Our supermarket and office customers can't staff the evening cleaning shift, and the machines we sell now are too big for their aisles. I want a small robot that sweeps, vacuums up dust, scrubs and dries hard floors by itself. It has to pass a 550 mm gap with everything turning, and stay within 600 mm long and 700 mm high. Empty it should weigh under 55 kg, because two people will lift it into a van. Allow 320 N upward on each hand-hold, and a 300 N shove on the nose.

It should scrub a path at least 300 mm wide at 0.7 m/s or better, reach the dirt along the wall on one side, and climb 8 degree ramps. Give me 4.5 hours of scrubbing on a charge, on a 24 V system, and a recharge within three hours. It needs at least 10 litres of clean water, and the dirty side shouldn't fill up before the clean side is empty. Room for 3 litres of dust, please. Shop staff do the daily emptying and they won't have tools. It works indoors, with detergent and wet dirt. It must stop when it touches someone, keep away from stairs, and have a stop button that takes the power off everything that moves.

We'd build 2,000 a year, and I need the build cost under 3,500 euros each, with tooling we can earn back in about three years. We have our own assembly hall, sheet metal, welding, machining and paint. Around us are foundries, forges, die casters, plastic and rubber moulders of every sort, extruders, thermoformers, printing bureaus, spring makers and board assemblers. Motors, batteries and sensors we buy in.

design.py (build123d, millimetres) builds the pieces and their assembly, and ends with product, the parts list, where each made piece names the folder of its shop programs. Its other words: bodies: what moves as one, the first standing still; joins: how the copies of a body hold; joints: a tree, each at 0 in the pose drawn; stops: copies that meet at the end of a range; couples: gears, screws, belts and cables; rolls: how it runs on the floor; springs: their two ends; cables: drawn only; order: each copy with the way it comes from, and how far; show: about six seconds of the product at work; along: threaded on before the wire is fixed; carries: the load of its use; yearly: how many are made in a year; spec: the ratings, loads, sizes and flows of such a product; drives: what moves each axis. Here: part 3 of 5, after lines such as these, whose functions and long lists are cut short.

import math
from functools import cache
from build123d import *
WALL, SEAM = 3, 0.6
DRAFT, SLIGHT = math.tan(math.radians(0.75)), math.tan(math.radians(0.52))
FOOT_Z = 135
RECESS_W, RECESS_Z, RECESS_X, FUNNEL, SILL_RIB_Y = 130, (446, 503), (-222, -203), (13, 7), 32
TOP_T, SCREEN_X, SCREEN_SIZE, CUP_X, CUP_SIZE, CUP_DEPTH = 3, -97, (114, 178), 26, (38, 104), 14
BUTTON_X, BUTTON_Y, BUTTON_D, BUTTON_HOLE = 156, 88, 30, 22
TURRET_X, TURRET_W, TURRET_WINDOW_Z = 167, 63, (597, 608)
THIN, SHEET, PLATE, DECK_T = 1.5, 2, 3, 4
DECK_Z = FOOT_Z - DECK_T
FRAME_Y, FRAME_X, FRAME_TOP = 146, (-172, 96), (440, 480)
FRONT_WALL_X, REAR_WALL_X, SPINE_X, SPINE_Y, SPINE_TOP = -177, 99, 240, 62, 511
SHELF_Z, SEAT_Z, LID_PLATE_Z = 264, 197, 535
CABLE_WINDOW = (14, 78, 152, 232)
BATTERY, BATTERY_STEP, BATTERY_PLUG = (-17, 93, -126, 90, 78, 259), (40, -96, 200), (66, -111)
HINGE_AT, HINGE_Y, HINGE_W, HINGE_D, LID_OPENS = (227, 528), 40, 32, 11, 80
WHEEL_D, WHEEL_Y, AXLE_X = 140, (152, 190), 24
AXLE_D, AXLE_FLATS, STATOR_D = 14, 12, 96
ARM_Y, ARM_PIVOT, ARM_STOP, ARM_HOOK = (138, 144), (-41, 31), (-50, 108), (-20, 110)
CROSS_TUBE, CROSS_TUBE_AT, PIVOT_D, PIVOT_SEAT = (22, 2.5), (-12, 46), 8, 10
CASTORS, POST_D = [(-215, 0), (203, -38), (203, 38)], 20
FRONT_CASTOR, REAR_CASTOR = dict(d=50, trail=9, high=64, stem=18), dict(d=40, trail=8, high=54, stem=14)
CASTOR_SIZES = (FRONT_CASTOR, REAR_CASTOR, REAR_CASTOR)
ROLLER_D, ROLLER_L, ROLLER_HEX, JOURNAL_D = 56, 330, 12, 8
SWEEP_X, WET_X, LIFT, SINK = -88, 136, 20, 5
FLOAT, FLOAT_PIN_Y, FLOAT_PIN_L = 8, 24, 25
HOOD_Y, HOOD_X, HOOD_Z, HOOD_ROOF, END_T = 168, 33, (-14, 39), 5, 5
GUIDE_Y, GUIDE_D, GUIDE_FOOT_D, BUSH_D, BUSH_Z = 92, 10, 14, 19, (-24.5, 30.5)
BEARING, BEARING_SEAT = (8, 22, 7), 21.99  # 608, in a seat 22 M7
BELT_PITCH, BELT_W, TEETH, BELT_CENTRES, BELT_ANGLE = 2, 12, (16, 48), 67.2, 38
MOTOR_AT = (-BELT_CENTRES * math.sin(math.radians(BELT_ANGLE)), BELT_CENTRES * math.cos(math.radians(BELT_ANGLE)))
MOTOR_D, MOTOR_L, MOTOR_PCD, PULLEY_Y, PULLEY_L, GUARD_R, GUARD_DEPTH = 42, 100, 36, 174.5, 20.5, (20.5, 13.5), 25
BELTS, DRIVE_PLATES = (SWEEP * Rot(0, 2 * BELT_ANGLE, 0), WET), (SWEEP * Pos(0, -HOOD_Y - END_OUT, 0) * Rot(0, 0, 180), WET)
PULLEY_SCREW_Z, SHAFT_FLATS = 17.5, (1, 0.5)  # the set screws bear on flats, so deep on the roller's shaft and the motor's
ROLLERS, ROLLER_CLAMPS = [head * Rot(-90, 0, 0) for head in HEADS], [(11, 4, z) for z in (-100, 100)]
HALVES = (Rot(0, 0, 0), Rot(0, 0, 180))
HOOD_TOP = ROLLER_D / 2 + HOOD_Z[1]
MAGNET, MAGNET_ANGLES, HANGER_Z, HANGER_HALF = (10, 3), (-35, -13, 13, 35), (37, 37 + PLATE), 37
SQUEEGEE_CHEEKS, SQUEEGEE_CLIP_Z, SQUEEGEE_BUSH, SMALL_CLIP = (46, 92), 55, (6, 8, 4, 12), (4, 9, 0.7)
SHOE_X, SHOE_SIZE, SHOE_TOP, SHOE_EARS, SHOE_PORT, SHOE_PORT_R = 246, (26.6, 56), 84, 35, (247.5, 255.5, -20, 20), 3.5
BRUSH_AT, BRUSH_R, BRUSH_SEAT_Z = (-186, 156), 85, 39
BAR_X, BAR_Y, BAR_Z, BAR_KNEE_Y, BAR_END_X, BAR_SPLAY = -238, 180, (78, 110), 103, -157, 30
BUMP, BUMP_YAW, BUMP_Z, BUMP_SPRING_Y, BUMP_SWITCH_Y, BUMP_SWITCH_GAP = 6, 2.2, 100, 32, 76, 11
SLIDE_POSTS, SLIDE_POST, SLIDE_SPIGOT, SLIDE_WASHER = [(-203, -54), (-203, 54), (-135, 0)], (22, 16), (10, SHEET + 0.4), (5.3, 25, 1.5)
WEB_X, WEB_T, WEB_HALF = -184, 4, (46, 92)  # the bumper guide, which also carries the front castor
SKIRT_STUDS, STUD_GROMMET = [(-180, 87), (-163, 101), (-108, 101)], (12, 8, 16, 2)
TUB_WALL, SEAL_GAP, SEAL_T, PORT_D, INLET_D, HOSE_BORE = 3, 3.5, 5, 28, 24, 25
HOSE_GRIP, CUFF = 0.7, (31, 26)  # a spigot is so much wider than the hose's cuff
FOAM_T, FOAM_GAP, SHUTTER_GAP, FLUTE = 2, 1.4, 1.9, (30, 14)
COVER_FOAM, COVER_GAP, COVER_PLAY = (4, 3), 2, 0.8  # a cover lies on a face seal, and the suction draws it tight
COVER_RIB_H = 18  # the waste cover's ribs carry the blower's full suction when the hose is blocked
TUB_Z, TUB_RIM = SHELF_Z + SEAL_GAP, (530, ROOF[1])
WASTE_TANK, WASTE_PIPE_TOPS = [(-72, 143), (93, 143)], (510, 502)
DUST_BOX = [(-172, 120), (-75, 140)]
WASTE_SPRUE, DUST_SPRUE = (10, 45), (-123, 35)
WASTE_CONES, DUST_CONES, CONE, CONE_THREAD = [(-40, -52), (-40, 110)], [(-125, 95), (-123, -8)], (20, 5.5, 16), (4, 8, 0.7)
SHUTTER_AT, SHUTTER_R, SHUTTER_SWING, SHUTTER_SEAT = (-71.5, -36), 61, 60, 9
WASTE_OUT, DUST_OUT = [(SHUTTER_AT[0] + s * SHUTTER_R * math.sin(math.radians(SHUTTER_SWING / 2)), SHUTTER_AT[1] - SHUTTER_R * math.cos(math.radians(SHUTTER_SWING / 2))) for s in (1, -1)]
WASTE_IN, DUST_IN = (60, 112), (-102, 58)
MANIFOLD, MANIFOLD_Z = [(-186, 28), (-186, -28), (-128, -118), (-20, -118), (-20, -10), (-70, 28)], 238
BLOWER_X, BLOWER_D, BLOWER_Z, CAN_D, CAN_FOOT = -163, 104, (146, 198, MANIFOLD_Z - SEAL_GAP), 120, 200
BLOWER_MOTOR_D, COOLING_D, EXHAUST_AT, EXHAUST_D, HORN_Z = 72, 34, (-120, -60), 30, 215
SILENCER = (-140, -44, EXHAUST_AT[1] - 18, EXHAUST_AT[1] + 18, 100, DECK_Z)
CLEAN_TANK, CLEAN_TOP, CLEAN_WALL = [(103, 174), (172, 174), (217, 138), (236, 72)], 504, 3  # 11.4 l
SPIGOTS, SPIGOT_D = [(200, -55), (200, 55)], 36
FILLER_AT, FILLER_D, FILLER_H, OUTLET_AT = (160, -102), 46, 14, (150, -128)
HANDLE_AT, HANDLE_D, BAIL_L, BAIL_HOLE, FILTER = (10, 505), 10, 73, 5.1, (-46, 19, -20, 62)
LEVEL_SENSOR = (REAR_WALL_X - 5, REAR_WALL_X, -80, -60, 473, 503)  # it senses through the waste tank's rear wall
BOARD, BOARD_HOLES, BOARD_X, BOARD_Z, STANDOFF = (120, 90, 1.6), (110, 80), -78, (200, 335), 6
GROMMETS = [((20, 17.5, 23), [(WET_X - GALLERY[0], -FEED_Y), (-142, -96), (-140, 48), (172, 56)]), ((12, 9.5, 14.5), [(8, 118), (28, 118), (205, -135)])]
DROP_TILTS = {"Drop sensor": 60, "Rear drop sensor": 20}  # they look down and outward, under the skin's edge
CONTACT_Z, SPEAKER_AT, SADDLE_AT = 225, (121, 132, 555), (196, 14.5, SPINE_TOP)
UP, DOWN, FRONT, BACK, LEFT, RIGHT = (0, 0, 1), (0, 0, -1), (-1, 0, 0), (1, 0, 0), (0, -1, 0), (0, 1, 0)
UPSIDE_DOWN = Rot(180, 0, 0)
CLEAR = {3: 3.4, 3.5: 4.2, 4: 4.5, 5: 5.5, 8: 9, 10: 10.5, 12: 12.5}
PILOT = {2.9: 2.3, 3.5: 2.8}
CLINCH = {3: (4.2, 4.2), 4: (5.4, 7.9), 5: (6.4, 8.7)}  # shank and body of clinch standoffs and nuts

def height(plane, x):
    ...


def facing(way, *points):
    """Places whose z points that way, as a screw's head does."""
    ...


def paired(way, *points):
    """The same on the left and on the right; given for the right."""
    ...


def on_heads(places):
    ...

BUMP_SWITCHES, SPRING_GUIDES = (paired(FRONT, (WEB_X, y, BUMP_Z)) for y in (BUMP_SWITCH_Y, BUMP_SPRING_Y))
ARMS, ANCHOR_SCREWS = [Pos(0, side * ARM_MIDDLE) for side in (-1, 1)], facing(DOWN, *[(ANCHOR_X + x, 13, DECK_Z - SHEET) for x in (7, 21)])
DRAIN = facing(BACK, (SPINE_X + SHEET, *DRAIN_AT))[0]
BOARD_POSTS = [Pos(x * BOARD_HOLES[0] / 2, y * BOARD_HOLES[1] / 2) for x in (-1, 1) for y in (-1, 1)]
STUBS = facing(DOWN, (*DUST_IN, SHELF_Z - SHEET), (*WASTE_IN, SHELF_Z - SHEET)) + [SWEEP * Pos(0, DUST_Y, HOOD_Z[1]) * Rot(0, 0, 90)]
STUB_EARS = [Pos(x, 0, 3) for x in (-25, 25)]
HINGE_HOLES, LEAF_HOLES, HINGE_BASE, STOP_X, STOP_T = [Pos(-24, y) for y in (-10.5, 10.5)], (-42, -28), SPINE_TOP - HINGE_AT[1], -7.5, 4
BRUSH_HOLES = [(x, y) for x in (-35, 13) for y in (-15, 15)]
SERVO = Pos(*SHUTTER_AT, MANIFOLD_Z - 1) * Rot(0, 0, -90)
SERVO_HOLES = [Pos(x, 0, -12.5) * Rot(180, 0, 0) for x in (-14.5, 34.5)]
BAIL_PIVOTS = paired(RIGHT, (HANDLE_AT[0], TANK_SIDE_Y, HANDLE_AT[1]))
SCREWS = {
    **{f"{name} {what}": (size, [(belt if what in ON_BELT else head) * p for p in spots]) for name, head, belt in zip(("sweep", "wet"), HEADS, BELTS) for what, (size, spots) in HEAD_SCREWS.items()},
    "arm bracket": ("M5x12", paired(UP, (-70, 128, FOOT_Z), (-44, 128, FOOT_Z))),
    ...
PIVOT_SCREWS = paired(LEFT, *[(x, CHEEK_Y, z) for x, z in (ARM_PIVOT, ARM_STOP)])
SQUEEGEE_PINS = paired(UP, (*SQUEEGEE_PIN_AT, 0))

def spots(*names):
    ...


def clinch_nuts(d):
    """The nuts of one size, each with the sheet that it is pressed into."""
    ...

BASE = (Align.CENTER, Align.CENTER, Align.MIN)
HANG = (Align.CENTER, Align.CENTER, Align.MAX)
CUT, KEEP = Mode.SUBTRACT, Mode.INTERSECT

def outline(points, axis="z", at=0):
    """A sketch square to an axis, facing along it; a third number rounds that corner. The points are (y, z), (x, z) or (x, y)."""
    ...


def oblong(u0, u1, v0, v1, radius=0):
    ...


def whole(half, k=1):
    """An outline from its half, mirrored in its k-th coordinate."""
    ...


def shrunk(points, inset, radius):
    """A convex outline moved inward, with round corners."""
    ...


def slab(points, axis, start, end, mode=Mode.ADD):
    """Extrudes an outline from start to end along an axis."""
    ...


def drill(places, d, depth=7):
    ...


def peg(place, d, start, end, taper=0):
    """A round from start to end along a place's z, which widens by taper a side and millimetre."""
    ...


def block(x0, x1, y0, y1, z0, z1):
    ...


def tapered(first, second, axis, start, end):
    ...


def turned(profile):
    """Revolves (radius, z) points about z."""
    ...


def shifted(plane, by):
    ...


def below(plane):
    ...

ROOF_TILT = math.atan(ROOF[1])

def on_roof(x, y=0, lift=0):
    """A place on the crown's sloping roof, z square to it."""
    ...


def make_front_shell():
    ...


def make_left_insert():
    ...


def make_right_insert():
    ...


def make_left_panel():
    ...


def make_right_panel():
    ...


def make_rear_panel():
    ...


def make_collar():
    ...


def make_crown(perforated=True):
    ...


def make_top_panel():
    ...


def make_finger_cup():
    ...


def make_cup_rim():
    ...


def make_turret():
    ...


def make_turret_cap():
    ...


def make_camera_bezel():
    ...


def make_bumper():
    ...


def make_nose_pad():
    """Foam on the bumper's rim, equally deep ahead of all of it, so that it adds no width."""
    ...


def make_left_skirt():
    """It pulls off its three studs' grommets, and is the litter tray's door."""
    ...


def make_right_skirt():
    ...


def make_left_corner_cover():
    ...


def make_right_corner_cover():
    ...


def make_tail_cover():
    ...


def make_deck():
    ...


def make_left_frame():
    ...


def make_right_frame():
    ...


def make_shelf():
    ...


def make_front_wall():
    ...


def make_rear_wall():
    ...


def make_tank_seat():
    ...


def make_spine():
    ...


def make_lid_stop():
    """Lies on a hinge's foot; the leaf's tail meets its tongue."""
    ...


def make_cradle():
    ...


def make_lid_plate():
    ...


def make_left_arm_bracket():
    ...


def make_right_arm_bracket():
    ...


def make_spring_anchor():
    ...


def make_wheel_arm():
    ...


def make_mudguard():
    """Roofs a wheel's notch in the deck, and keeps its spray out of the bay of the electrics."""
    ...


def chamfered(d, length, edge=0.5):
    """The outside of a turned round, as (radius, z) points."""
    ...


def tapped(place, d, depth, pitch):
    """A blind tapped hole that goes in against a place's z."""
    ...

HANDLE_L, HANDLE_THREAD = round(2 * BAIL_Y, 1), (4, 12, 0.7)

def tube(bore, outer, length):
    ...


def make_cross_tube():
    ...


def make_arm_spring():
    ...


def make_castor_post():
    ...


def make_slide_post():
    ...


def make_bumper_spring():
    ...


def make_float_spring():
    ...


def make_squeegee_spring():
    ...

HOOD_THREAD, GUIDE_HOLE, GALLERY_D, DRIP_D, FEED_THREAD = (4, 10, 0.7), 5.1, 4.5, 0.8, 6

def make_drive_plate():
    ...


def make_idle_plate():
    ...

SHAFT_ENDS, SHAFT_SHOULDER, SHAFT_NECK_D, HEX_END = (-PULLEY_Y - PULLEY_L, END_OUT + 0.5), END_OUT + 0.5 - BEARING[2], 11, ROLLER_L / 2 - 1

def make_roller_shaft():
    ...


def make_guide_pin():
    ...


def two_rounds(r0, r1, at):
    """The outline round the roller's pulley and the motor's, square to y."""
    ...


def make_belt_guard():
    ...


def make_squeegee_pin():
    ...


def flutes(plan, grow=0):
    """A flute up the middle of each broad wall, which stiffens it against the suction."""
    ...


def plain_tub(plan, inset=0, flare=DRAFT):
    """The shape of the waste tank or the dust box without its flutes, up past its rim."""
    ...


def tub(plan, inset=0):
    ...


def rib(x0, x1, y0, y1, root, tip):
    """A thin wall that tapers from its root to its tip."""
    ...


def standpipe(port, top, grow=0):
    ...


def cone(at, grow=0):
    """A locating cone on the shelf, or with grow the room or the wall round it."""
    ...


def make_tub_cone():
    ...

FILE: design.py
def tub_with_pipes(plan, pipes, cones, sprue, feet, ribs):
    front = plan[0][0] + 9
    with BuildPart() as part:
        add(tub(plan) & below(TUB_RIM))
        add(tub(plan, TUB_WALL), mode=CUT)
        add([wall & tub(plan, TUB_WALL / 2) for wall in ribs + [cone(at, TUB_WALL + 0.7) for at in cones]])
        add([standpipe(port, top, 2.2) for port, top in pipes])
        add([standpipe(port, top) for port, top in pipes] + [cone(at, 0.3) for at in cones], mode=CUT)
        add([rib(*foot, TUB_Z + 1, SHELF_Z) for foot in [(front - 1, front + 1, y, y + 28) for y in (-56, 28)] + feet])
        add(peg(Pos(*sprue), 6, SHELF_Z, TUB_Z + 1, DRAFT))  # the sprue's stub
    return part.part


WASTE_PIPES, DUST_PIPES = list(zip((WASTE_IN, WASTE_OUT), WASTE_PIPE_TOPS)), [(DUST_IN, TUB_Z + 45)]


def make_waste_tank(drilled=True):
    feet = [(16, 44, y - 1, y + 1) for y in (-135, 135)]
    ribs = [rib(-80, 100, y - 1, y + 1, TUB_Z + 2, TUB_Z + 17) for y in (-30, 30)]
    with BuildPart() as tank:
        add(tub_with_pipes(WASTE_TANK, WASTE_PIPES, WASTE_CONES, WASTE_SPRUE, feet, ribs))
        if drilled:
            drill([pivot * Pos(0, 0, 1) for pivot in BAIL_PIVOTS], BAIL_HOLE)
    return tank.part


def make_dust_box():
    feet = [(-85, -83, y, y + 16) for y in (-36, 20)]
    x0, x1, y0, y1 = (edge + DUST_OUT[k // 2] for k, edge in enumerate(FILTER))
    ribs = [rib(*wall, TUB_Z + 2, TUB_Z + 11) for wall in ((x0 - 2.3, x0 - 0.5, y0 + 20, y1 - 20), (x0 + 20, x1 - 20, y0 - 2.3, y0 - 0.5), (x0 + 20, x1 - 20, y1 + 0.5, y1 + 2.3))]  # round the filter
    with BuildPart() as box:
        add(tub_with_pipes(DUST_BOX, DUST_PIPES, DUST_CONES, DUST_SPRUE, feet, ribs))
        drill([Pos(*DUST_OUT, TUB_Z)], PORT_D, 4)
    return box.part


def layer(low, high):
    """What lies between two planes that run with the tanks' rim."""
    return below(shifted(TUB_RIM, high)) - below(shifted(TUB_RIM, low))


def tub_cover(plan, ribs=()):
    """It lies on the rim with a loose skirt inside, and has two fins to lift it by."""
    (x0, _), (x1, _) = plan
    middle, skirt_in, top = (x0 + x1) / 2, TUB_WALL + COVER_PLAY, COVER_GAP + TUB_WALL
    rim = height(TUB_RIM, middle)
    with BuildPart() as cover:
        add(plain_tub(plan, skirt_in) & layer(-7, COVER_GAP + 1))
        add(plain_tub(plan, skirt_in + 2.7, -SLIGHT), mode=CUT)
        add([rib(x0, x1, y - 1.1, y + 1.1, rim + 20, rim - 18 - COVER_RIB_H) & plain_tub(plan, skirt_in + 1) & layer(COVER_GAP - COVER_RIB_H, COVER_GAP + 1) for y in ribs])
        add(plain_tub(plan, -0.5) & layer(COVER_GAP, top))
        add([rib(middle - 25, middle + 25, y - 1.1, y + 1.1, rim - 3, rim + 22) & layer(COVER_GAP + 1, top + 9) for y in (-100, 100)])
    return cover.part


def make_waste_cover():
    return tub_cover(WASTE_TANK, (-30, 30))


def make_dust_cover():
    return tub_cover(DUST_BOX)


def make_tank_handle():
    with BuildPart() as handle:
        turned([(0, 0), *chamfered(HANDLE_D, HANDLE_L), (0, HANDLE_L)])
        add(tapped(UPSIDE_DOWN, *HANDLE_THREAD) + tapped(Pos(0, 0, HANDLE_L), *HANDLE_THREAD), mode=CUT)
    return handle.part


def make_bail_link():
    with BuildPart() as link:
        with BuildSketch():
            with Locations((0, BAIL_L / 2)):
                SlotCenterToCenter(BAIL_L, 12, rotation=90)
        extrude(amount=SHEET)
        drill([Pos()], 6.3)
        drill([Pos(0, BAIL_L)], CLEAR[4])
    return link.part


CLEAN_PARTING, CLEAN_EDGE = CLEAN_TOP - 14, 14
SUMP = Pos(*SPIGOTS[0], SEAT_Z - 5)  # the tank drains from its lowest point


def clean_tank_body(inset=0):
    with BuildPart() as body:
        extrude(outline(shrunk(whole(CLEAN_TANK), inset, 22), "z", CLEAN_TOP - inset), amount=SEAT_Z - CLEAN_TOP + 2 * inset, taper=0.55)
        edges = body.edges().group_by(Axis.Z)
        fillet(edges[0] + edges[-1], CLEAN_EDGE - inset)
        add(peg(Pos(*FILLER_AT, CLEAN_TOP + FILLER_H + bool(inset)), FILLER_D - 2 * inset, 0, -FILLER_H - 8, DRAFT))
        add([peg(Pos(*at, SEAT_Z + inset), SPIGOT_D + 0.6 - 1.5 * inset, 1, -5, -0.3) for at in SPIGOTS])  # they locate it in its seat
        fillet(body.edges().filter_by(lambda e: e.is_closed and abs(e.center().Z - CLEAN_TOP + inset) < 0.1), 3 + inset)
        fillet(body.edges().filter_by(lambda e: e.is_closed and abs(e.center().Z - SEAT_Z - inset) < 0.1), 2 + inset)
    return body.part


def make_clean_tank():
    with BuildPart() as tank:
        add(clean_tank_body())
        add(clean_tank_body(CLEAN_WALL), mode=CUT)
        drill([Pos(*OUTLET_AT, SEAT_Z), SUMP], 12)
    return tank.part


def make_port_seal():
    return tube(PORT_D, PORT_D + 12, SEAL_T)


def make_hose_stub():
    with BuildPart() as stub:
        with BuildSketch():
            SlotOverall(62, 34)
        extrude(amount=3)
        add(peg(Pos(), HOSE_BORE + HOSE_GRIP, 1, 26, -0.01))
        add(peg(Pos(), INLET_D - 0.4, 0, -3, -0.03))  # a collar that lines the hole in the sheet
        add(peg(Pos(), HOSE_BORE - 4.4, -4, 27, -DRAFT), mode=CUT)
        add(peg(Pos(), 29.4, 0, 1.5) - peg(Pos(), 24, 0, 1.5), mode=CUT)  # for an O-ring 24 x 2
        drill(STUB_EARS, CLEAR[4])
    return stub.part


HORN = Pos(BLOWER_X, 0) * Rot(0, 0, math.degrees(math.atan2(EXHAUST_AT[1], EXHAUST_AT[0] - BLOWER_X)))


def make_manifold():
    floor, rim = MANIFOLD_Z + TUB_WALL, SHELF_Z - SHEET - FOAM_GAP
    can = Pos(BLOWER_X, 0, MANIFOLD_Z)
    with BuildPart() as manifold:
        slab(shrunk(MANIFOLD, 0, 14), "z", MANIFOLD_Z, floor)
        add(tapered(shrunk(MANIFOLD, 0, 14), shrunk(MANIFOLD, 0.25, 14), "z", floor, rim))
        add(tapered(shrunk(MANIFOLD, TUB_WALL, 14), shrunk(MANIFOLD, TUB_WALL - 0.25, 14), "z", floor, rim), mode=CUT)
        add(peg(can, CAN_D, 0, TUB_WALL))
        add(peg(can, CAN_D, 0, CAN_FOOT - MANIFOLD_Z, -SLIGHT))
        add(peg(can, CAN_D - 6, 0, CAN_FOOT - 1 - MANIFOLD_Z, SLIGHT), mode=CUT)
        add([peg(p, 7, -SHEET, floor - SHELF_Z - 1, DRAFT) for p in spots("manifold")])
        add([peg(p, 6, -2.5, -14.5, DRAFT) for p in spots("servo")])
        add([peg(p, PILOT[3.5], 0, floor - SHELF_Z, -SLIGHT) for p in spots("manifold")], mode=CUT)
        add([peg(p, PILOT[2.9], 0, -14, -SLIGHT) for p in spots("servo")], mode=CUT)
        drill([can], PORT_D, 4)
        drill([SERVO], 6.3, 5)
        add(can_slot(), mode=CUT)
    return manifold.part


def can_slot():
    """The way out for the blower's exhaust horn."""
    half = EXHAUST_D / 2 + 2
    return Solid.extrude(outline(whole([(half + 0.6, CAN_FOOT - 5), (half, HORN_Z + half, 8)], 0), "x", 40), (30, 0, 0)).moved(HORN)


def make_shutter():
    top = SHELF_Z - SHEET - SHUTTER_GAP - MANIFOLD_Z
    with BuildPart() as shutter:
        with BuildSketch(Plane.XY.offset(top)):
            with Locations((SHUTTER_R / 2, 0)):
                SlotCenterToCenter(SHUTTER_R, 14)
            with Locations((SHUTTER_R, 0)):
                Circle(PORT_D / 2 + 2.5)
        extrude(amount=-2.4)
        add(peg(Pos(), 10, TUB_WALL + 0.5, top - 1, DRAFT))
        add(peg(Pos(SHUTTER_R, 0), 3.5, TUB_WALL + 0.1, top - 1, DRAFT))  # slides on the manifold's floor, and bears the suction on the disc
        flat = tapered(oblong(2.45, 5, -5, 5), oblong(2.55, 5, -5, 5), "z", SHUTTER_SEAT, 0)  # keyed by the servo shaft's flat
        add(peg(Pos(), 6.02, SHUTTER_SEAT, 0, DRAFT) - flat, mode=CUT)
        add([peg(Pos(), CLEAR[3], SHUTTER_SEAT + 2, SHUTTER_SEAT, DRAFT), peg(Pos(), 6.2, SHUTTER_SEAT + 2, top + 1, DRAFT)], mode=CUT)
    return shutter.part


def board_blank():
    with BuildPart() as board:
        with BuildSketch():
            Rectangle(*BOARD[:2])
        extrude(amount=BOARD[2])
        drill(BOARD_POSTS, 3.2)
    return board.part


def make_power_board():
    return board_blank()


def make_controller_board():
    return board_blank()


# ---------------------------------------------------------------- bought parts, to their catalogue sizes
def revolved(profile):
    with BuildPart() as part:
        turned(profile)
    return part.part


HEAD_SIZES = {"M3": (5.6, 2.4), "M4": (7.6, 2.2), "M5": (9.5, 2.75), "M8": (14, 4.4), "2.9": (5.5, 2.4), "3.5": (6.6, 2.9)}


def make_screw(size):
    """Button and pan head screws; the origin is under the head."""
    thread, length = size.split("x")
    r, length, (head, high) = float(thread.lstrip("M")) / 2, float(length), HEAD_SIZES[thread]
    tip = [(0, -length), (0.78 * r, -length), (r, 0.24 * r - length)] if "M" in thread else [(0, -length), (0.2 * r, -length), (r, 1.6 * r - length)]
    with BuildPart() as screw:
        turned([*tip, (r, 0), (head / 2, 0), (head / 2, 0.3 * high), (0.28 * head, high), (0, high)])
        with BuildSketch(Plane.XY.offset(high)):
            RegularPolygon(0.62 * r, 6, major_radius=False)
        extrude(amount=-0.55 * high, mode=CUT)
    return screw.part


def make_shoulder_screw(d, length, thread, pitch, thread_length, neck, head, high):
    """ISO 7379; the origin is at the shoulder's end."""
    neck_length, relief = 2.6, 2
    with BuildPart() as screw:
        turned([(0, -thread_length), (thread / 2 - 0.6 * pitch, -thread_length), (thread / 2, 0.6 * pitch - thread_length), (thread / 2, -neck_length), (neck / 2, -neck_length), (neck / 2, 0),
                (0.47 * d, 0), (d / 2, 0.03 * d), (d / 2, length - relief), (0.47 * d, length - relief), (0.47 * d, length),
                (head / 2, length), (head / 2, length + high - 0.04 * head), (0.46 * head, length + high), (0, length + high)])
        with BuildSketch(Plane.XY.offset(length + high)):
            RegularPolygon(d / 4, 6, major_radius=False)
        extrude(amount=-0.6 * high, mode=CUT)
    return screw.part


def make_set_screw(d, length):
    return revolved([(0, -length), (0.3 * d, -length), (d / 2, 0.2 * d - length), (d / 2, 0), (d / 4, 0), (d / 4, -1.5), (0, -1.5)])


def make_nut(d, flats, high, collar=0):
    """With a collar, a nylon-insert nut."""
    with BuildPart() as nut:
        with BuildSketch():
            RegularPolygon(flats / 2, 6, major_radius=False)
        extrude(amount=high)
        if collar:
            add(peg(Pos(), 0.94 * flats, high, high + collar, -0.07 * flats / collar))
        drill([Pos()], d, 20)
    return nut.part


def make_standoff(length, depth):
    """Male-female, M3, 5.5 across flats."""
    with BuildPart() as standoff:
        Cylinder(3.245, length, align=BASE)
        chamfer(standoff.edges().filter_by(GeomType.CIRCLE), 0.44)
        with BuildSketch():
            RegularPolygon(2.75, 6, major_radius=False, rotation=30)
        extrude(amount=length, mode=KEEP)
        turned([(0, -6), (1.2, -6), (1.5, -5.7), (1.5, -0.75), (1.175, -0.75), (1.175, 0), (0, 0)])
        add(peg(Pos(), 3, length, length - depth), mode=CUT)
    return standoff.part


def make_e_clip(groove, outer, thick):
    r = groove / 2
    with BuildPart() as clip:
        with BuildSketch():
            Circle(outer / 2)
            Circle(r, mode=CUT)
            Polygon((0, 0), (0.75 * r, -0.6 * r), (2.25 * r + 0.5, -1.25 * r), (2.25 * r + 0.5, 1.25 * r), (0.75 * r, 0.6 * r), align=None, mode=CUT)
        extrude(amount=thick)
    return clip.part


def make_flanged_bush(bore, outer, length, flange):
    inside, outside = bore / 2 + 0.02, outer / 2 + 0.02
    return revolved([(inside, 0), (flange / 2, 0), (flange / 2, 1), (outside, 1), (outside, length), (inside, length)])


def make_hub_axle():
    """Axle and stator, along z, which is the distance from the robot's middle."""
    y0, y1 = WHEEL_Y
    with BuildPart() as axle:
        add(peg(Pos(), AXLE_D, ARM_Y[0] - 9, ARM_Y[1]))
        Box(2 * AXLE_D, AXLE_FLATS, 400, mode=KEEP)
        add([peg(Pos(), 24, ARM_Y[1], y1 - 5), peg(Pos(), STATOR_D, y0 + 7, y1 - 7)])
    return axle.part


def make_hub_rotor():
    (y0, y1), r = WHEEL_Y, WHEEL_D / 2 - 14
    with BuildPart() as rotor:
        turned([(12.05, y0), (20, y0), (26, y0 + 3), (r, y0 + 3), (r, y1 - 3), (r - 10, y1 - 3), (r - 14, y1 - 1, 3), (0, y1 - 1), (0, y1 - 4.9), (12.05, y1 - 4.9),
                (12.05, y1 - 6), (STATOR_D / 2 + 0.5, y1 - 6), (STATOR_D / 2 + 0.5, y0 + 6), (12.05, y0 + 6)])
        with Locations((0, 0, y1 - 3)), PolarLocations(r - 5, 8):
            Cylinder(2.5, 1.6, align=BASE)
    return rotor.part


def make_tyre():
    (y0, y1), r = WHEEL_Y, WHEEL_D / 2
    return revolved([(r - 14, y0 + 1), (r, y0 + 1, 11), (r, y1 - 1, 11), (r - 14, y1 - 1)])


def make_castor_stem(d, trail, high, stem):
    return revolved([(0, high - 6), (13, high - 6), (13, high), (5, high), (5, high + stem), (0, high + stem)])


def make_castor_fork(d, trail, high, stem):
    top, axle = high - 6, d / 2
    with BuildPart() as fork:
        add(peg(Pos(), 32, top - 5, top))
        for side in (-1, 1):
            slab([(-11, top - 4), (11, top - 4), (trail + 7, axle - 7, 5), (trail - 7, axle - 7, 5)], "y", side * 8.5, side * 10.5)
        add(peg(facing(RIGHT, (trail, 0, axle))[0], 6, -12, 12))
    return fork.part


def make_castor_wheel(d):
    return revolved([(3.05, -8), (d / 2, -8, 5), (d / 2, 8, 5), (3.05, 8)])


def make_bearing_outer():
    bore, outer, width = BEARING
    return revolved([(6.3, 0), (12.5, 0), (12.5, 1.5), (outer / 2, 1.5), (outer / 2, width), (6.3, width)])


def make_bearing_inner():
    return tube(BEARING[0], 12.5, BEARING[2])


def make_guide_bush():
    with BuildPart() as bush:
        with BuildSketch():
            SlotOverall(40, 25)
        extrude(amount=6)
        add(peg(Pos(), BUSH_D, *BUSH_Z))
        drill([Pos()], GUIDE_D, 40)
        drill([Pos(x, 0) for x in (-14.5, 14.5)], CLEAR[4])
    return bush.part


def make_actuator_case():
    flange = FOOT_Z - FLOAT_PIN_L
    with BuildPart() as case:
        turned([(5.05, 100), (16, 100), (16, DECK_Z - FLOAT), (14, DECK_Z - FLOAT), (14, 184), (0, 184), (0, 165), (5.05, 165)])
        with BuildSketch(Plane.XY.offset(flange)):
            SlotOverall(60, 18, rotation=90)
            Circle(10, mode=CUT)
        extrude(amount=-10)
        drill([Pos(0, y, flange) for y in (-FLOAT_PIN_Y, FLOAT_PIN_Y)], 5, 10)
    return case.part


def make_actuator_rod():
    return revolved([(2.5, HOOD_TOP), (5, HOOD_TOP), (5, 140), (0, 140), (0, HOOD_TOP + 12), (2.5, HOOD_TOP + 12)])


MOTOR_HOLES = [(MOTOR_PCD / 2 * a, MOTOR_PCD / 2 * b) for a, b in ((1, 0), (0, 1), (-1, 0), (0, -1))]


def make_roller_motor():
    with BuildPart() as motor:
        turned([(0, -MOTOR_L), (MOTOR_D / 2, -MOTOR_L, 2), (MOTOR_D / 2, 0), (11, 0), (11, 2), (2.55, 2), (2.55, -12), (10.5, -12), (10.5, -72), (2.55, -72), (2.55, -80), (0, -80)])
        drill([Pos(*p) for p in MOTOR_HOLES], 3, 6)
    return motor.part


def make_motor_shaft():
    with BuildPart() as shaft:
        turned([(0, -79.9), (2.5, -79.9), (2.5, -70), (10, -70), (10, -14), (2.5, -14), (2.5, 27), (0, 27)])
        add(block(2.5 - SHAFT_FLATS[1], 4, -4, 4, 12, 28), mode=CUT)
    return shaft.part


def tip_radius(teeth):
    return teeth * BELT_PITCH / 2 / math.pi - 0.254  # GT2


def make_pulley(teeth, bore, hub, screw):
    r, face = tip_radius(teeth), BELT_W + 1
    with BuildPart() as pulley:
        turned([(bore / 2, 0), (r + 2.4, 0), (r + 2.4, 1), (r, 1), (r, face + 1), (r + 2.4, face + 1), (r + 2.4, face + 2), (hub / 2, face + 2), (hub / 2, PULLEY_L), (bore / 2, PULLEY_L)])
        with BuildSketch(Plane.XY.offset(1)), PolarLocations(r, teeth):
            Rectangle(1.5, 1.1)
        extrude(amount=face, mode=CUT)
        add(peg(facing(BACK, (0, 0, PULLEY_SCREW_Z))[0], screw, 0, hub), mode=CUT)
    return pulley.part


def make_belt():
    small, large = (tip_radius(n) for n in TEETH)
    y = -PULLEY_Y - 1.5
    with BuildPart() as belt:
        extrude(two_rounds(large + 0.8, small + 0.8, y), amount=BELT_W, dir=LEFT)
        extrude(two_rounds(large, small, y), amount=BELT_W, dir=LEFT, mode=CUT)
    return belt.part

def make_roller_half(rows, twist):
    """Half of a split roller, which comes off its shaft downward; its rows of bristles form a V that gathers to the middle."""
    with BuildSketch() as section:
        Circle(16)
        with PolarLocations(20, rows, 12):
            Rectangle(20, 5)
        Circle(ROLLER_D / 2, mode=KEEP)
    with BuildPart() as brush:
        add(Solid.extrude_linear_with_rotation(section.sketch.face(), (0, 0, 0), (0, 0, ROLLER_L / 2), -twist))
        mirror(about=Plane.XY)
        add(block(-40, 40, 0.15, 40, -ROLLER_L, ROLLER_L), mode=KEEP)
        with BuildSketch():
            RegularPolygon(ROLLER_HEX / 2, 6, major_radius=False)
        extrude(amount=ROLLER_L, both=True, mode=CUT)
        for screw in facing(RIGHT, *ROLLER_CLAMPS):
            add([peg(screw, CLEAR[3], 0, -5), peg(screw, 6.2, 0, 30), peg(HALVES[1] * screw, 3, 0, -13)], mode=CUT)
    return brush.part


def make_brush_motor():
    with BuildPart() as motor:
        slab(oblong(-40, 18, -20, 20, 3), "z", -33, 0)
        add([peg(facing(FRONT, (-40, 0, -16.5))[0], 31.5, 0, 54), peg(Pos(), 13, 0, 1)])
        add(peg(Pos(), 8.1, 2, -20), mode=CUT)
        drill([Pos(*p) for p in BRUSH_HOLES], 4, 6)
    return motor.part


def flatted_shaft():
    return peg(Pos(), 8, -19.9, 15) - block(3, 5, -5, 5, 3, 16)


def make_brush_shaft():
    with BuildPart() as shaft:
        add(flatted_shaft())
        add(peg(Pos(), 4, 15, 6), mode=CUT)
    return shaft.part


def make_side_brush():
    """In the motor's coordinates: z points to the floor."""
    with BuildPart() as brush:
        turned([(0, 5), (12, 5), (12, 15), (26, 18), (26, 24), (0, 24)])
        floor = BRUSH_SEAT_Z
        bundle = outline([(20, 19), (58, floor - 2.4), (BRUSH_R, floor - 2.4), (BRUSH_R, floor), (57.4, floor), (20, 22)], "y", -1.2)  # its outer part lies flat on the floor
        add([Solid.extrude(bundle, (0, 2.4, 0)).moved(Rot(0, 0, arm + spread)) for arm in (6, 126, 246) for spread in (-9, 0, 9)])
        add([flatted_shaft(), peg(Pos(), CLEAR[4], 14, 18), peg(Pos(), 8.5, 18, 25)], mode=CUT)
    return brush.part


def make_battery():
    with BuildPart() as battery:
        add(block(*BATTERY[:4], BATTERY[4] + 3, BATTERY[5]))
        fillet(battery.edges(), 4)
        x, y, z = BATTERY_STEP  # a step for its plug, which is reached from above
        add([block(x, BATTERY[1], BATTERY[2], y, z, BATTERY[5]), block(BATTERY_PLUG[0] - 14, BATTERY_PLUG[0] + 14, BATTERY_PLUG[1] - 6, BATTERY_PLUG[1] + 6, z - 14, z)], mode=CUT)
        for y in (BATTERY[2] + 50, BATTERY[3] - 50):  # grips
            slab(oblong(BATTERY[0] + 20, BATTERY[1] - 20, y - 11, y + 11, 6), "z", BATTERY[5] - 18, BATTERY[5], CUT)
        add([peg(p, 16, -SHEET, -SHEET - 4) for p in spots("battery")])
        add([peg(p, 5, -SHEET, -SHEET - 9) for p in spots("battery")], mode=CUT)
    return battery.part


def make_battery_plug():
    with BuildPart() as plug:
        Box(28.05, 12.05, 13, align=HANG)
        slab(oblong(-18, 18, -9, 9, 3), "z", 0, 22)
        slab(oblong(-15, 15, 20, 44, 4), "y", -3, 3)  # its grip
        slab(oblong(-11, 11, 25, 40, 3), "y", -3, 3, CUT)
    return plug.part


def make_blower():
    """Along x lies its exhaust horn, whose pipe turns down to a flange on the deck."""
    (z0, z1, z2), r, motor = BLOWER_Z, BLOWER_D / 2, BLOWER_MOTOR_D / 2
    reach, foot = math.dist((BLOWER_X, 0), EXHAUST_AT), FOOT_Z + SEAL_GAP
    horn, pipe = facing(BACK, (0, 0, HORN_Z))[0], Pos(reach, 0)
    with BuildPart() as blower:
        turned([(0, z0), (motor, z0, 2), (motor, z1), (r, z1, 3), (r, z2, 6), (0, z2)])
        add([peg(horn, EXHAUST_D - 1, 0, reach), peg(pipe, EXHAUST_D, foot, HORN_Z + EXHAUST_D / 2), peg(pipe, PORT_D + 12, foot, foot + 3)])
        add([peg(Pos(), PORT_D, z2, HORN_Z - 5), peg(horn, EXHAUST_D - 6, 0, reach), peg(pipe, EXHAUST_D - 4, foot, HORN_Z + EXHAUST_D / 2 - 2)], mode=CUT)
        add(peg(Pos(), COOLING_D, z0, z1 - 6), mode=CUT)  # the cooling air's way through the motor
        with Locations((0, 0, z1 - 14)), PolarLocations(motor - 10, 8, 22.5):
            Box(24, 9, 12, mode=CUT)
    return blower.part


def make_blower_foot():
    return tube(COOLING_D, COOLING_D + 16, 12)


def make_silencer():
    x0, x1, y0, y1, z0, z1 = SILENCER
    with BuildPart() as silencer:
        slab(oblong(x0, x1, y0, y1, 4), "z", z0, z1)
        slab(oblong(x0 - 13, x1 + 13, EXHAUST_AT[1] - 6, EXHAUST_AT[1] + 6, 5), "z", z1 - 2, z1)
        slab(oblong(y0 + 3, y1 - 3, z0 + 3, z1 - 5, 3), "x", x0 + 4, x1, CUT)
        drill([Pos(*EXHAUST_AT, z1)], PORT_D)
        drill(spots("silencer"), CLEAR[4])
    return silencer.part


def make_muffler():
    """A foam band round the fan's housing only; the motor stands free below it."""
    with BuildPart() as foam:
        turned(oblong(BLOWER_D / 2 - 0.5, CAN_D / 2 - 2.2, CAN_FOOT, MANIFOLD_Z))
        add(can_slot().moved(Pos(-BLOWER_X, 0)), mode=CUT)
    return foam.part


def make_servo_case():
    with BuildPart() as case:
        slab(oblong(-10, 30, -10, 10, 1.5), "z", -38, 0)
        slab(oblong(-17.5, 37.5, -9, 9, 1.5), "z", -12.5, -10)
        drill(SERVO_HOLES, 3.4)
        drill([Pos()], 6.05, 5)
    return case.part


def make_servo_shaft():
    top = SHUTTER_SEAT + 1
    with BuildPart() as shaft:
        turned([(0, -4.9), (2.98, -4.9), (2.98, top), (1.5, top), (1.5, top - 6), (0, top - 6)])
        add(block(2.4, 5, -5, 5, 4, top), mode=CUT)
    return shaft.part


def gasket(plan):
    width, thick = COVER_FOAM
    with BuildPart() as seal:
        add(plain_tub(plan, -0.4) & layer(COVER_GAP - thick, COVER_GAP))
        add(plain_tub(plan, width - 0.4), mode=CUT)
    return seal.part


def make_hose_cuff():
    return tube(HOSE_BORE, *CUFF)


def make_hose_clip():
    r = CUFF[0] / 2 - 0.3
    with BuildPart() as clip:
        turned(oblong(r, r + 0.7, -4.5, 4.5))
        slab(oblong(r + 0.2, r + 9, -5.5, 5.5, 2), "y", -7, 7)
        add(peg(facing(RIGHT, (r + 5, 0, 0))[0], 7, 0, 12))
    return clip.part


def pipe_radius(z):
    return PORT_D / 2 + 2.2 - SLIGHT * (z - TUB_Z)


def make_float_valve():
    """A head on the standpipe, with the ball's cage hanging beside it."""
    top, cage = WASTE_PIPE_TOPS[1], Pos(0, 34)
    with BuildPart() as valve:
        slab(oblong(-16.5, 16.5, -16.5, 50.5, 16), "z", 0, 14)
        add([peg(Pos(), 32.4, -12, 0), peg(cage, 30, -42, 0)])
        slab(oblong(-14, 14, -14, 48, 13.5), "z", 1.5, 12.5, CUT)
        add([peg(Pos(), 2 * pipe_radius(top) - 0.5, 0, -12, SLIGHT), peg(Pos(), 23, 0, 2), peg(cage, 21, 0, 2), peg(cage, 27, -40, 0)], mode=CUT)
        with Locations(cage * Pos(0, 0, -22)), PolarLocations(14, 6):
            Box(6, 8, 30, mode=CUT)
    return valve.part


def make_manifold_gasket():
    under = SHELF_Z - SHEET
    with BuildPart() as tape:
        slab(shrunk(MANIFOLD, -0.5, 14), "z", under - FOAM_T, under)
        slab(shrunk(MANIFOLD, 3.5, 14), "z", under - FOAM_T, under, CUT)
    return tape.part


def make_shutter_pad():
    return revolved(oblong(0, PORT_D / 2 + 2.5, 0, FOAM_T))


def make_o_ring():
    with BuildPart() as o_ring:
        Torus(13, 1)
    return o_ring.part


def make_dust_bag():
    z0, z1 = TUB_Z + 30, 488
    body = lambda inset: tapered(*[shrunk(whole(DUST_BOX), 7 + inset, 20)] * 2, "z", z0 + inset, z1 - inset).cut(*flutes(DUST_BOX, 5 + inset))
    with BuildPart() as bag:
        add(body(0))
        add(body(1), mode=CUT)
        add(peg(Pos(*DUST_IN, z0), PORT_D + 10, 0, 8))
        add(standpipe(*DUST_PIPES[0], 1.7), mode=CUT)
    return bag.part


def make_filter():
    with BuildPart() as pleats:
        slab(oblong(*FILTER, 4), "z", 0, 22)
        with Locations((-13.5, 21, 22)), GridLocations(0, 8, 1, 9):
            Box(57, 3, 18, align=HANG, mode=CUT)
    return pleats.part


def make_filler_cap():
    r, bore = FILLER_D / 2, FILLER_D / 2 - CLEAN_WALL
    return revolved([(0, 2), (bore - 2, 2), (bore - 2, -8), (bore + 0.3, -8), (bore + 0.3, 0), (r + 3, 0), (r + 3, 5, 2), (0, 5)])


def make_tank_outlet(hose):
    """Pushed into a 12 mm hole from below."""
    r, bore = hose / 2, hose / 2 - 1
    return revolved([(bore, -14), (r, -14), (r, -3), (10, -3), (10, 0), (6.45, 0), (6.45, CLEAN_WALL + 0.3), (7, CLEAN_WALL + 0.3), (5.5, 7), (bore, 7)])


def make_drain_coupling():
    """It seals itself until a drain hose is plugged in; the origin is on the panel."""
    return revolved([(0, -18), (5, -18), (5, -9), (6, -9), (6, 0), (9, 0), (9, 3), (7.5, 3), (7.5, 16), (5, 16), (5, 4), (0, 4)])


def footed(size, ears):
    """A unit that stands on two ears."""
    with BuildPart() as unit:
        Box(*size, align=BASE)
        fillet(unit.edges().filter_by(Axis.Z), 4)
        with BuildSketch():
            SlotOverall(2 * ears + 10, 12, rotation=90)
        extrude(amount=3)
        drill([Pos(0, y) for y in (-ears, ears)], CLEAR[4])
    return unit.part


def make_pump():
    return footed((34, 60, 36), 36)


def make_valve():
    return footed((26, 26, 40), 19)


def make_flow_sensor():
    return footed((22, 30, 32), 21)


def make_level_sensor():
    with BuildPart() as level:
        add(block(*LEVEL_SENSOR))
        fillet(level.edges().filter_by(Axis.X), 3)
    return level.part


def make_feed_fitting():
    return revolved([(1.2, -3), (2.5, -3), (2.5, 0), (5, 0), (5, 16), (3, 16), (3, 4), (1.2, 4)])


def make_module(size):
    l, w, h = size
    with BuildPart() as module:
        Box(l + 24, w, 3, align=BASE)
        Box(l, w, h, align=BASE)
        with Locations((0, 0, h)), GridLocations(0, 9, 1, int(w // 9) - 1):
            Box(l, 5, 6, align=HANG, mode=CUT)
        drill([Pos(s * (l / 2 + 6), s * (w / 2 - 12)) for s in (-1, 1)], CLEAR[4])
    return module.part


def make_contacts():
    with BuildPart() as contacts:
        slab(oblong(-45, 45, -9, 9, 4), "z", 0, 3)
        slab(oblong(-29, 29, -14, 14, 3.5), "z", 0, 16)
        for x in (-14, 14):
            slab(oblong(x - 9, x + 9, -10, 10, 2), "z", 16, 17.5)
        drill([Pos(x, 0) for x in (-38, 38)], CLEAR[4])
    return contacts.part


def make_camera():
    back, (z0, z1) = FRONT_WALL_X - 2, RECESS_Z
    chin, brow, top = (back - 11, z0 + 10), (back - 26, z0 + 32), (back - 23, z1 - 6)
    with BuildPart() as camera:
        slab([(back, chin[1]), (*chin, 2), (*brow, 2), (*top, 2), (back, top[1])], "y", -47, 47)
        for (xa, za), (xb, zb) in ((chin, brow), (brow, top)):  # a window for each camera, with its lenses
            with BuildSketch(Plane(origin=((xa + xb) / 2, 0, (za + zb) / 2), x_dir=LEFT, z_dir=(za - zb, 0, xb - xa))):
                RectangleRounded(72, 13, 3)
                with GridLocations(20, 0, 3, 1):
                    Circle(4, mode=CUT)
            extrude(amount=-1, mode=CUT)
        add([peg(p, 4, -4, -12) for p in spots("camera")], mode=CUT)
    return camera.part


def make_range_sensor():
    with BuildPart() as sensor:
        slab(oblong(-26, 26, -15, 15, 2), "z", 0, 13)
        drill([Pos(x, 0) for x in (-14, 14)], 3, 6)
    return sensor.part


def make_drop_sensor(tilt):
    """Its two lenses look at the floor from a face that is tilted so far from its top."""
    along, up = 11 * math.cos(math.radians(tilt)), 11 * math.sin(math.radians(tilt))
    face = Location((0, along / 2 - 10, 11 - up / 2), (tilt, 0, 0))
    with BuildPart() as sensor:
        slab([(-10, 0), (10, 0), (10, 11), (along - 10, 11), (-10, 11 - up)], "x", -11, 11)
        drill([face * Pos(x, 0) for x in (-4.5, 4.5)], 6, 1)
        drill([Pos(x, 0) for x in (-6, 6)], 3, 6)
    return sensor.part


def make_bump_switch():
    """A threaded barrel; the origin is on the web that holds it."""
    face = WEB_X - BAR_X - SHEET - BUMP_SWITCH_GAP
    return revolved([(0, face - 50), (6, face - 50), (6, face - 5), (5.2, face - 5), (5.2, face), (0, face)])


def make_skirt_stud():
    """Screwed into the skirt; its head snaps behind the grommet."""
    r = STUD_GROMMET[1] / 2
    return revolved([(0, -8), (0.4, -8), (1.75, -5.5), (1.75, 0), (5, 0), (5, 1.5), (r, 1.5), (r, 7.5), (r + 0.6, 8.3), (r + 0.6, 9), (2.5, 11.5), (0, 11.5)])


def make_stud_grommet():
    """The panel lies from z = 0 down to its thickness."""
    hole, bore, flange, lip = STUD_GROMMET
    with BuildPart() as grommet:
        with Locations((0, 0, lip / 2), (0, 0, -SHEET - lip / 2)):
            Cylinder(flange / 2, lip)
        fillet(grommet.edges(), 0.4 * lip)
        Cylinder(hole / 2, SHEET, align=HANG)
        Hole(bore / 2)
        fillet(grommet.edges().filter_by(GeomType.CIRCLE).filter_by(lambda e: abs(e.radius - bore / 2) < 0.01), 0.2 * lip)
    return grommet.part


def make_lidar():
    window = TURRET_WINDOW_Z[0] - LID_PLATE_Z - SHEET
    with BuildPart() as lidar:
        turned([(0, 0), (26, 0), (26, window - 1), (22, window - 1), (22, window + 13, 2), (0, window + 13)])
        drill([Pos(d, d) for d in (-14, 14)], 3, 6)
    return lidar.part


def make_screen():
    with BuildPart() as screen:
        with BuildSketch():
            RectangleRounded(SCREEN_SIZE[0] - 0.8, SCREEN_SIZE[1] - 0.8, 1.8)
        extrude(amount=TOP_T)
        Box(SCREEN_SIZE[0] - 17, SCREEN_SIZE[1] - 14, 7, align=HANG)
    return screen.part


def make_button():
    r = BUTTON_D / 2
    return revolved([(0, -30), (BUTTON_HOLE / 2, -30), (BUTTON_HOLE / 2, 0), (r, 0), (r - 0.6, 1.4), (r - 2, 1.4), (r - 2, 0.6), (r - 2.5, 0.6), (r - 2.5, 1.6), (0, 2)])


def make_speaker():
    return revolved([(0, 0), (11, 0), (14, 2), (14, 5), (12, 5), (4, 3), (0, 3.6)])


def make_hinge_foot():
    base, half, pin = HINGE_BASE, HINGE_W / 2, facing(RIGHT, (0, 0, 0))[0]
    with BuildPart() as foot:
        slab(oblong(-32, STOP_X - 1, -half, half), "z", base, base + 3)
        for side in (-1, 1):
            slab([(-16, base + 3), (STOP_X - 1, base + 3), (-5.5, -7), (0, -3), (-3, 4), (-16, -8, 4)], "y", side * 6, side * half)
            add(peg(pin, HINGE_D, side * 6, side * half))
        add(peg(pin, 5, -7, 7))
        drill([hole * Pos(0, 0, base) for hole in HINGE_HOLES], CLEAR[4])
    return foot.part


def make_hinge_leaf():
    top, pin = LID_PLATE_Z - HINGE_AT[1], facing(RIGHT, (0, 0, 0))[0]
    tail = [tuple(Vector(p).rotate(Axis.Z, LID_OPENS))[:2] for p in ((STOP_X, 1), (STOP_X, -12), (STOP_X + 2, -12), (3.5, -2), (0, 3))]  # as it stands with the lid open
    with BuildPart() as leaf:
        slab([(-48, top), (-6, top), (2, 2), (-3, -3), (-18, top - 5), (-48, top - 5)], "y", -5.8, 5.8)
        slab(tail, "y", -5.8, 5.8)
        add(peg(pin, HINGE_D, -5.8, 5.8))
        drill([pin], 5)
        drill([Pos(x, 0, top) for x in LEAF_HOLES], 4, 5)
    return leaf.part


def make_cable_saddle():
    with BuildPart() as saddle:
        slab(oblong(-9, 9, -9, 9, 1), "z", 0, 1.5)
        slab(oblong(-8.7, 8.7, 0.5, 10.2, 1), "x", -2.5, 2.5)
        slab(oblong(-7.5, 7.5, 1.5, 9, 1), "x", -2.5, 2.5, CUT)
    return saddle.part


def make_clinch_nut(d):
    shank, body = CLINCH[d]
    return revolved([(d / 2, -0.9), (shank / 2, -0.9), (shank / 2, 0), (body / 2, 0), (body / 2, 2), (d / 2, 2)])


def make_grommet(hole, bore, flange):
    """A snap bushing with six fingers, for a 4 mm panel whose upper face is z = 0."""
    r = hole / 2 - 0.05
    with BuildPart() as bushing:
        turned([(bore / 2, -DECK_T - 3), (r - 0.4, -DECK_T - 3), (r + 0.45, -DECK_T - 0.1), (r, -DECK_T - 0.1), (r, 0), (flange / 2, 0), (flange / 2, 1.5, 0.8), (bore / 2, 1.5, 0.8)])
        with PolarLocations(r, 6):
            Box(5, 1.2, 8, align=HANG, mode=CUT)
    return bushing.part


def make_edge_grommet():
    """Lines a frame's cable window; the sheet lies from y = 0 to its thickness."""
    x0, x1, z0, z1 = CABLE_WINDOW
    rim = lambda by: oblong(x0 - by, x1 + by, z0 - by, z1 + by, 10 + by)
    with BuildPart() as grommet:
        slab(rim(0), "y", 0, SHEET)
        slab(rim(3), "y", SHEET, SHEET + 1.2)
        slab(rim(0.8), "y", -1.2, 0)
        slab(rim(-1.2), "y", -2, SHEET + 2, CUT)
    return grommet.part


def make_gallery_plug():
    return revolved([(0, -8), (GALLERY_D / 2 - 0.3, -8), (GALLERY_D / 2 + 0.3, -7), (GALLERY_D / 2 + 0.3, 0), (0, 0)])


# ---------------------------------------------------------------- where the copies stand
WHEELS = paired(RIGHT, (AXLE_X, 0, WHEEL_D / 2))
CASTOR_AXLES = [(x + size["trail"], y, size["d"] / 2) for (x, y), size in zip(CASTORS, CASTOR_SIZES)]
BEARING_SEATS = on_heads(paired(RIGHT, (0, SHAFT_SHOULDER, 0)))
MOTORS = [belt * facing(LEFT, (MOTOR_AT[0], -HOOD_Y, MOTOR_AT[1]))[0] * Rot(0, 0, BELT_ANGLE) for belt in BELTS]
ROLLER_PULLEYS, MOTOR_PULLEYS = on_heads(facing(LEFT, (0, -PULLEY_Y, 0))), [motor * Pos(0, 0, PULLEY_Y - HOOD_Y) for motor in MOTORS]
GUIDES = [Pos(x, y, 0) for x in (SWEEP_X, WET_X) for y in (-GUIDE_Y, GUIDE_Y)]
PORTS = [Pos(*port, SHELF_Z) for port in (WASTE_IN, WASTE_OUT, DUST_IN, DUST_OUT)] + [Pos(BLOWER_X, 0, MANIFOLD_Z - SEAL_T), Pos(*EXHAUST_AT, FOOT_Z)]
CUFFS = [stub * Pos(0, 0, 3) * Rot(0, 0, turn) for stub, turn in zip(STUBS, (90, -90, 90))] + [Pos(SHOE_X, 0, SHOE_TOP - 22) * Rot(0, 0, 90)]
SADDLES = paired(UP, SADDLE_AT) + [place * Rot(0, 0, 90) for place in paired(DOWN, (AXLE_X, 50, BATTERY[4] - SHEET))]
SWITCH_NUTS = [switch * side for switch in BUMP_SWITCHES for side in (Pos(), Pos(0, 0, -WEB_T) * UPSIDE_DOWN)] + [DRAIN * Pos(0, 0, -SHEET) * UPSIDE_DOWN]
SQUEEGEE_BUSHES = [pin * end for pin in SQUEEGEE_PINS for end in (Pos(0, 0, SQUEEGEE_CHEEKS[0] + SHEET + 1) * UPSIDE_DOWN, Pos(0, 0, SQUEEGEE_CHEEKS[1] - SHEET - 1))]

if __name__ == "__main__":
    screw = {size: make_screw(size) for size, _ in SCREWS.values()}
    wheel_arm, arm_spring, spring_anchor, mudguard, pivot_bush = make_wheel_arm(), make_arm_spring(), make_spring_anchor(), make_mudguard(), make_flanged_bush(PIVOT_D, PIVOT_SEAT, 7.5, 15)
    hub_axle, hub_rotor, tyre, axle_nut = make_hub_axle(), make_hub_rotor(), make_tyre(), make_nut(AXLE_D, 21, 7)
    pivot_screw, bail_screw = make_shoulder_screw(PIVOT_D, 10, 6, 1, 11, 4.58, 13, 5.5), make_shoulder_screw(6, 3, 5, 0.8, 9.5, 3.86, 10, 4.5)
    pivot_nut, bail_nut, lock_nut, bail_link = make_nut(6, 10, 5.2, 1.8), make_nut(5, 8, 4.7), make_nut(12, 17, 4), make_bail_link()
    castor_post, castor_stem, castor_fork, castor_wheel = make_castor_post(), make_castor_stem(**REAR_CASTOR), make_castor_fork(**REAR_CASTOR), make_castor_wheel(REAR_CASTOR["d"])
    drive_plate, idle_plate, roller_shaft, belt_guard, belt = make_drive_plate(), make_idle_plate(), make_roller_shaft(), make_belt_guard(), make_belt()
    bearing_outer, bearing_inner, roller_motor, motor_shaft = make_bearing_outer(), make_bearing_inner(), make_roller_motor(), make_motor_shaft()
    roller_pulley, motor_pulley = make_pulley(TEETH[1], JOURNAL_D, 20, 4), make_pulley(TEETH[0], 5, 13, 3)
    long_set_screw, short_set_screw, magnet = make_set_screw(4, 6), make_set_screw(3, 4), revolved(oblong(0, MAGNET[0] / 2, 0, MAGNET[1]))
    squeegee_pin, squeegee_spring, squeegee_bush, small_clip = make_squeegee_pin(), make_squeegee_spring(), make_flanged_bush(*SQUEEGEE_BUSH), make_e_clip(*SMALL_CLIP)
    guide_pin, guide_bush, e_clip, actuator_case, actuator_rod = make_guide_pin(), make_guide_bush(), make_e_clip(8, 16, 1), make_actuator_case(), make_actuator_rod()
    bumper_spring, range_sensor, drop_sensor, rear_drop_sensor, bump_switch = make_bumper_spring(), make_range_sensor(), *(make_drop_sensor(tilt) for tilt in DROP_TILTS.values()), make_bump_switch()
    slide_post, slide_washer, skirt_stud, stud_grommet = make_slide_post(), tube(*SLIDE_WASHER), make_skirt_stud(), make_stud_grommet()
    tub_cone, hose_cuff, hose_clip = make_tub_cone(), make_hose_cuff(), make_hose_clip()
    port_seal, hose_stub, standoff, hinge_foot, hinge_leaf = make_port_seal(), make_hose_stub(), tube(3, CLINCH[3][0], STANDOFF + SHEET), make_hinge_foot(), make_hinge_leaf()
    large_grommet, small_grommet, small_nut, large_nut = *(make_grommet(*size) for size, _ in GROMMETS), make_clinch_nut(4), make_clinch_nut(5)
    float_pin, float_spring, spring_guide = make_shoulder_screw(6, FLOAT_PIN_L, 5, 0.8, 9.5, 3.86, 10, 4.5), make_float_spring(), make_standoff(30, 6)
    sweeping_half, scrubbing_half, gallery_plug, o_ring, saddle = make_roller_half(4, 70), make_roller_half(8, 40), make_gallery_plug(), make_o_ring(), make_cable_saddle()
    washer, bail_washer, nylon_washer, edge_grommet = tube(3.2, 7, 0.5), tube(5.3, 10, 1), tube(5.3, 10, 1), make_edge_grommet()
    lid_stop, button, button_nut, speaker = make_lid_stop(), make_button(), make_nut(BUTTON_HOLE, 27, 3), make_speaker()
    assembly = Compound(children=[
        Location() * make_deck(),  # Deck-1
        Location() * make_left_frame(),  # Left frame-1
        Location() * make_right_frame(),  # Right frame-1
        *[place * small_nut for _, place in clinch_nuts(4)],  # Clinch nut M4
        *[place * large_nut for _, place in clinch_nuts(5)],  # Clinch nut M5
        *[Location((x, y, FOOT_Z)) * large_grommet for x, y in GROMMETS[0][1]],  # Large grommet
        *[Location((x, y, FOOT_Z)) * small_grommet for x, y in GROMMETS[1][1]],  # Small grommet
        *[place * edge_grommet for place in (Location((sum(CABLE_WINDOW[:2]), -FRAME_Y, 0), (0, 0, 180)), Location((0, FRAME_Y, 0)))],  # Edge grommet
        Location() * make_shelf(),  # Shelf-1
        Location() * make_front_wall(),  # Front wall-1
        Location() * make_rear_wall(),  # Rear wall-1
        Location() * make_tank_seat(),  # Tank seat-1
        Location() * make_spine(),  # Spine-1
        Location() * make_cradle(),  # Cradle-1
        Location() * make_lid_plate(),  # Lid plate-1
        Location() * make_front_shell(),  # Front shell-1
        Location() * make_left_insert(),  # Left insert-1
        Location() * make_right_insert(),  # Right insert-1
        Location() * make_left_panel(),  # Left panel-1
        Location() * make_right_panel(),  # Right panel-1
        Location() * make_rear_panel(),  # Rear panel-1
        Location() * make_collar(),  # Collar-1
        Location() * make_crown(),  # Crown-1
        on_roof(0) * make_top_panel(),  # Top panel-1
        on_roof(CUP_X) * make_cup_rim(),  # Cup rim-1
        on_roof(CUP_X, 0, -WALL * math.cos(ROOF_TILT)) * make_finger_cup(),  # Finger cup-1
        Location() * make_turret(),  # Turret-1
        Location((TURRET_X, 0, TURRET_WINDOW_Z[1] + 1)) * make_turret_cap(),  # Turret cap-1
        Location() * make_camera_bezel(),  # Camera bezel-1
        Location() * make_bumper(),  # Bumper-1
        Location() * make_nose_pad(),  # Nose pad-1
        Location() * make_left_skirt(),  # Left skirt-1
        Location() * make_right_skirt(),  # Right skirt-1
        Location() * make_left_corner_cover(),  # Left corner cover-1
        Location() * make_right_corner_cover(),  # Right corner cover-1
        Location() * make_tail_cover(),  # Tail cover-1
        Location() * make_left_arm_bracket(),  # Left arm bracket-1
        Location() * make_right_arm_bracket(),  # Right arm bracket-1
        *[place * wheel_arm for place in ARMS],  # Wheel arm
        facing(RIGHT, (CROSS_TUBE_AT[0], -ARM_Y[1], CROSS_TUBE_AT[1]))[0] * make_cross_tube(),  # Cross tube-1
        *[place * pivot_bush for place in paired(LEFT, (ARM_PIVOT[0], ARM_Y[1] + 1, ARM_PIVOT[1]))],  # Pivot bush
        *[place * pivot_screw for place in PIVOT_SCREWS],  # Pivot screw
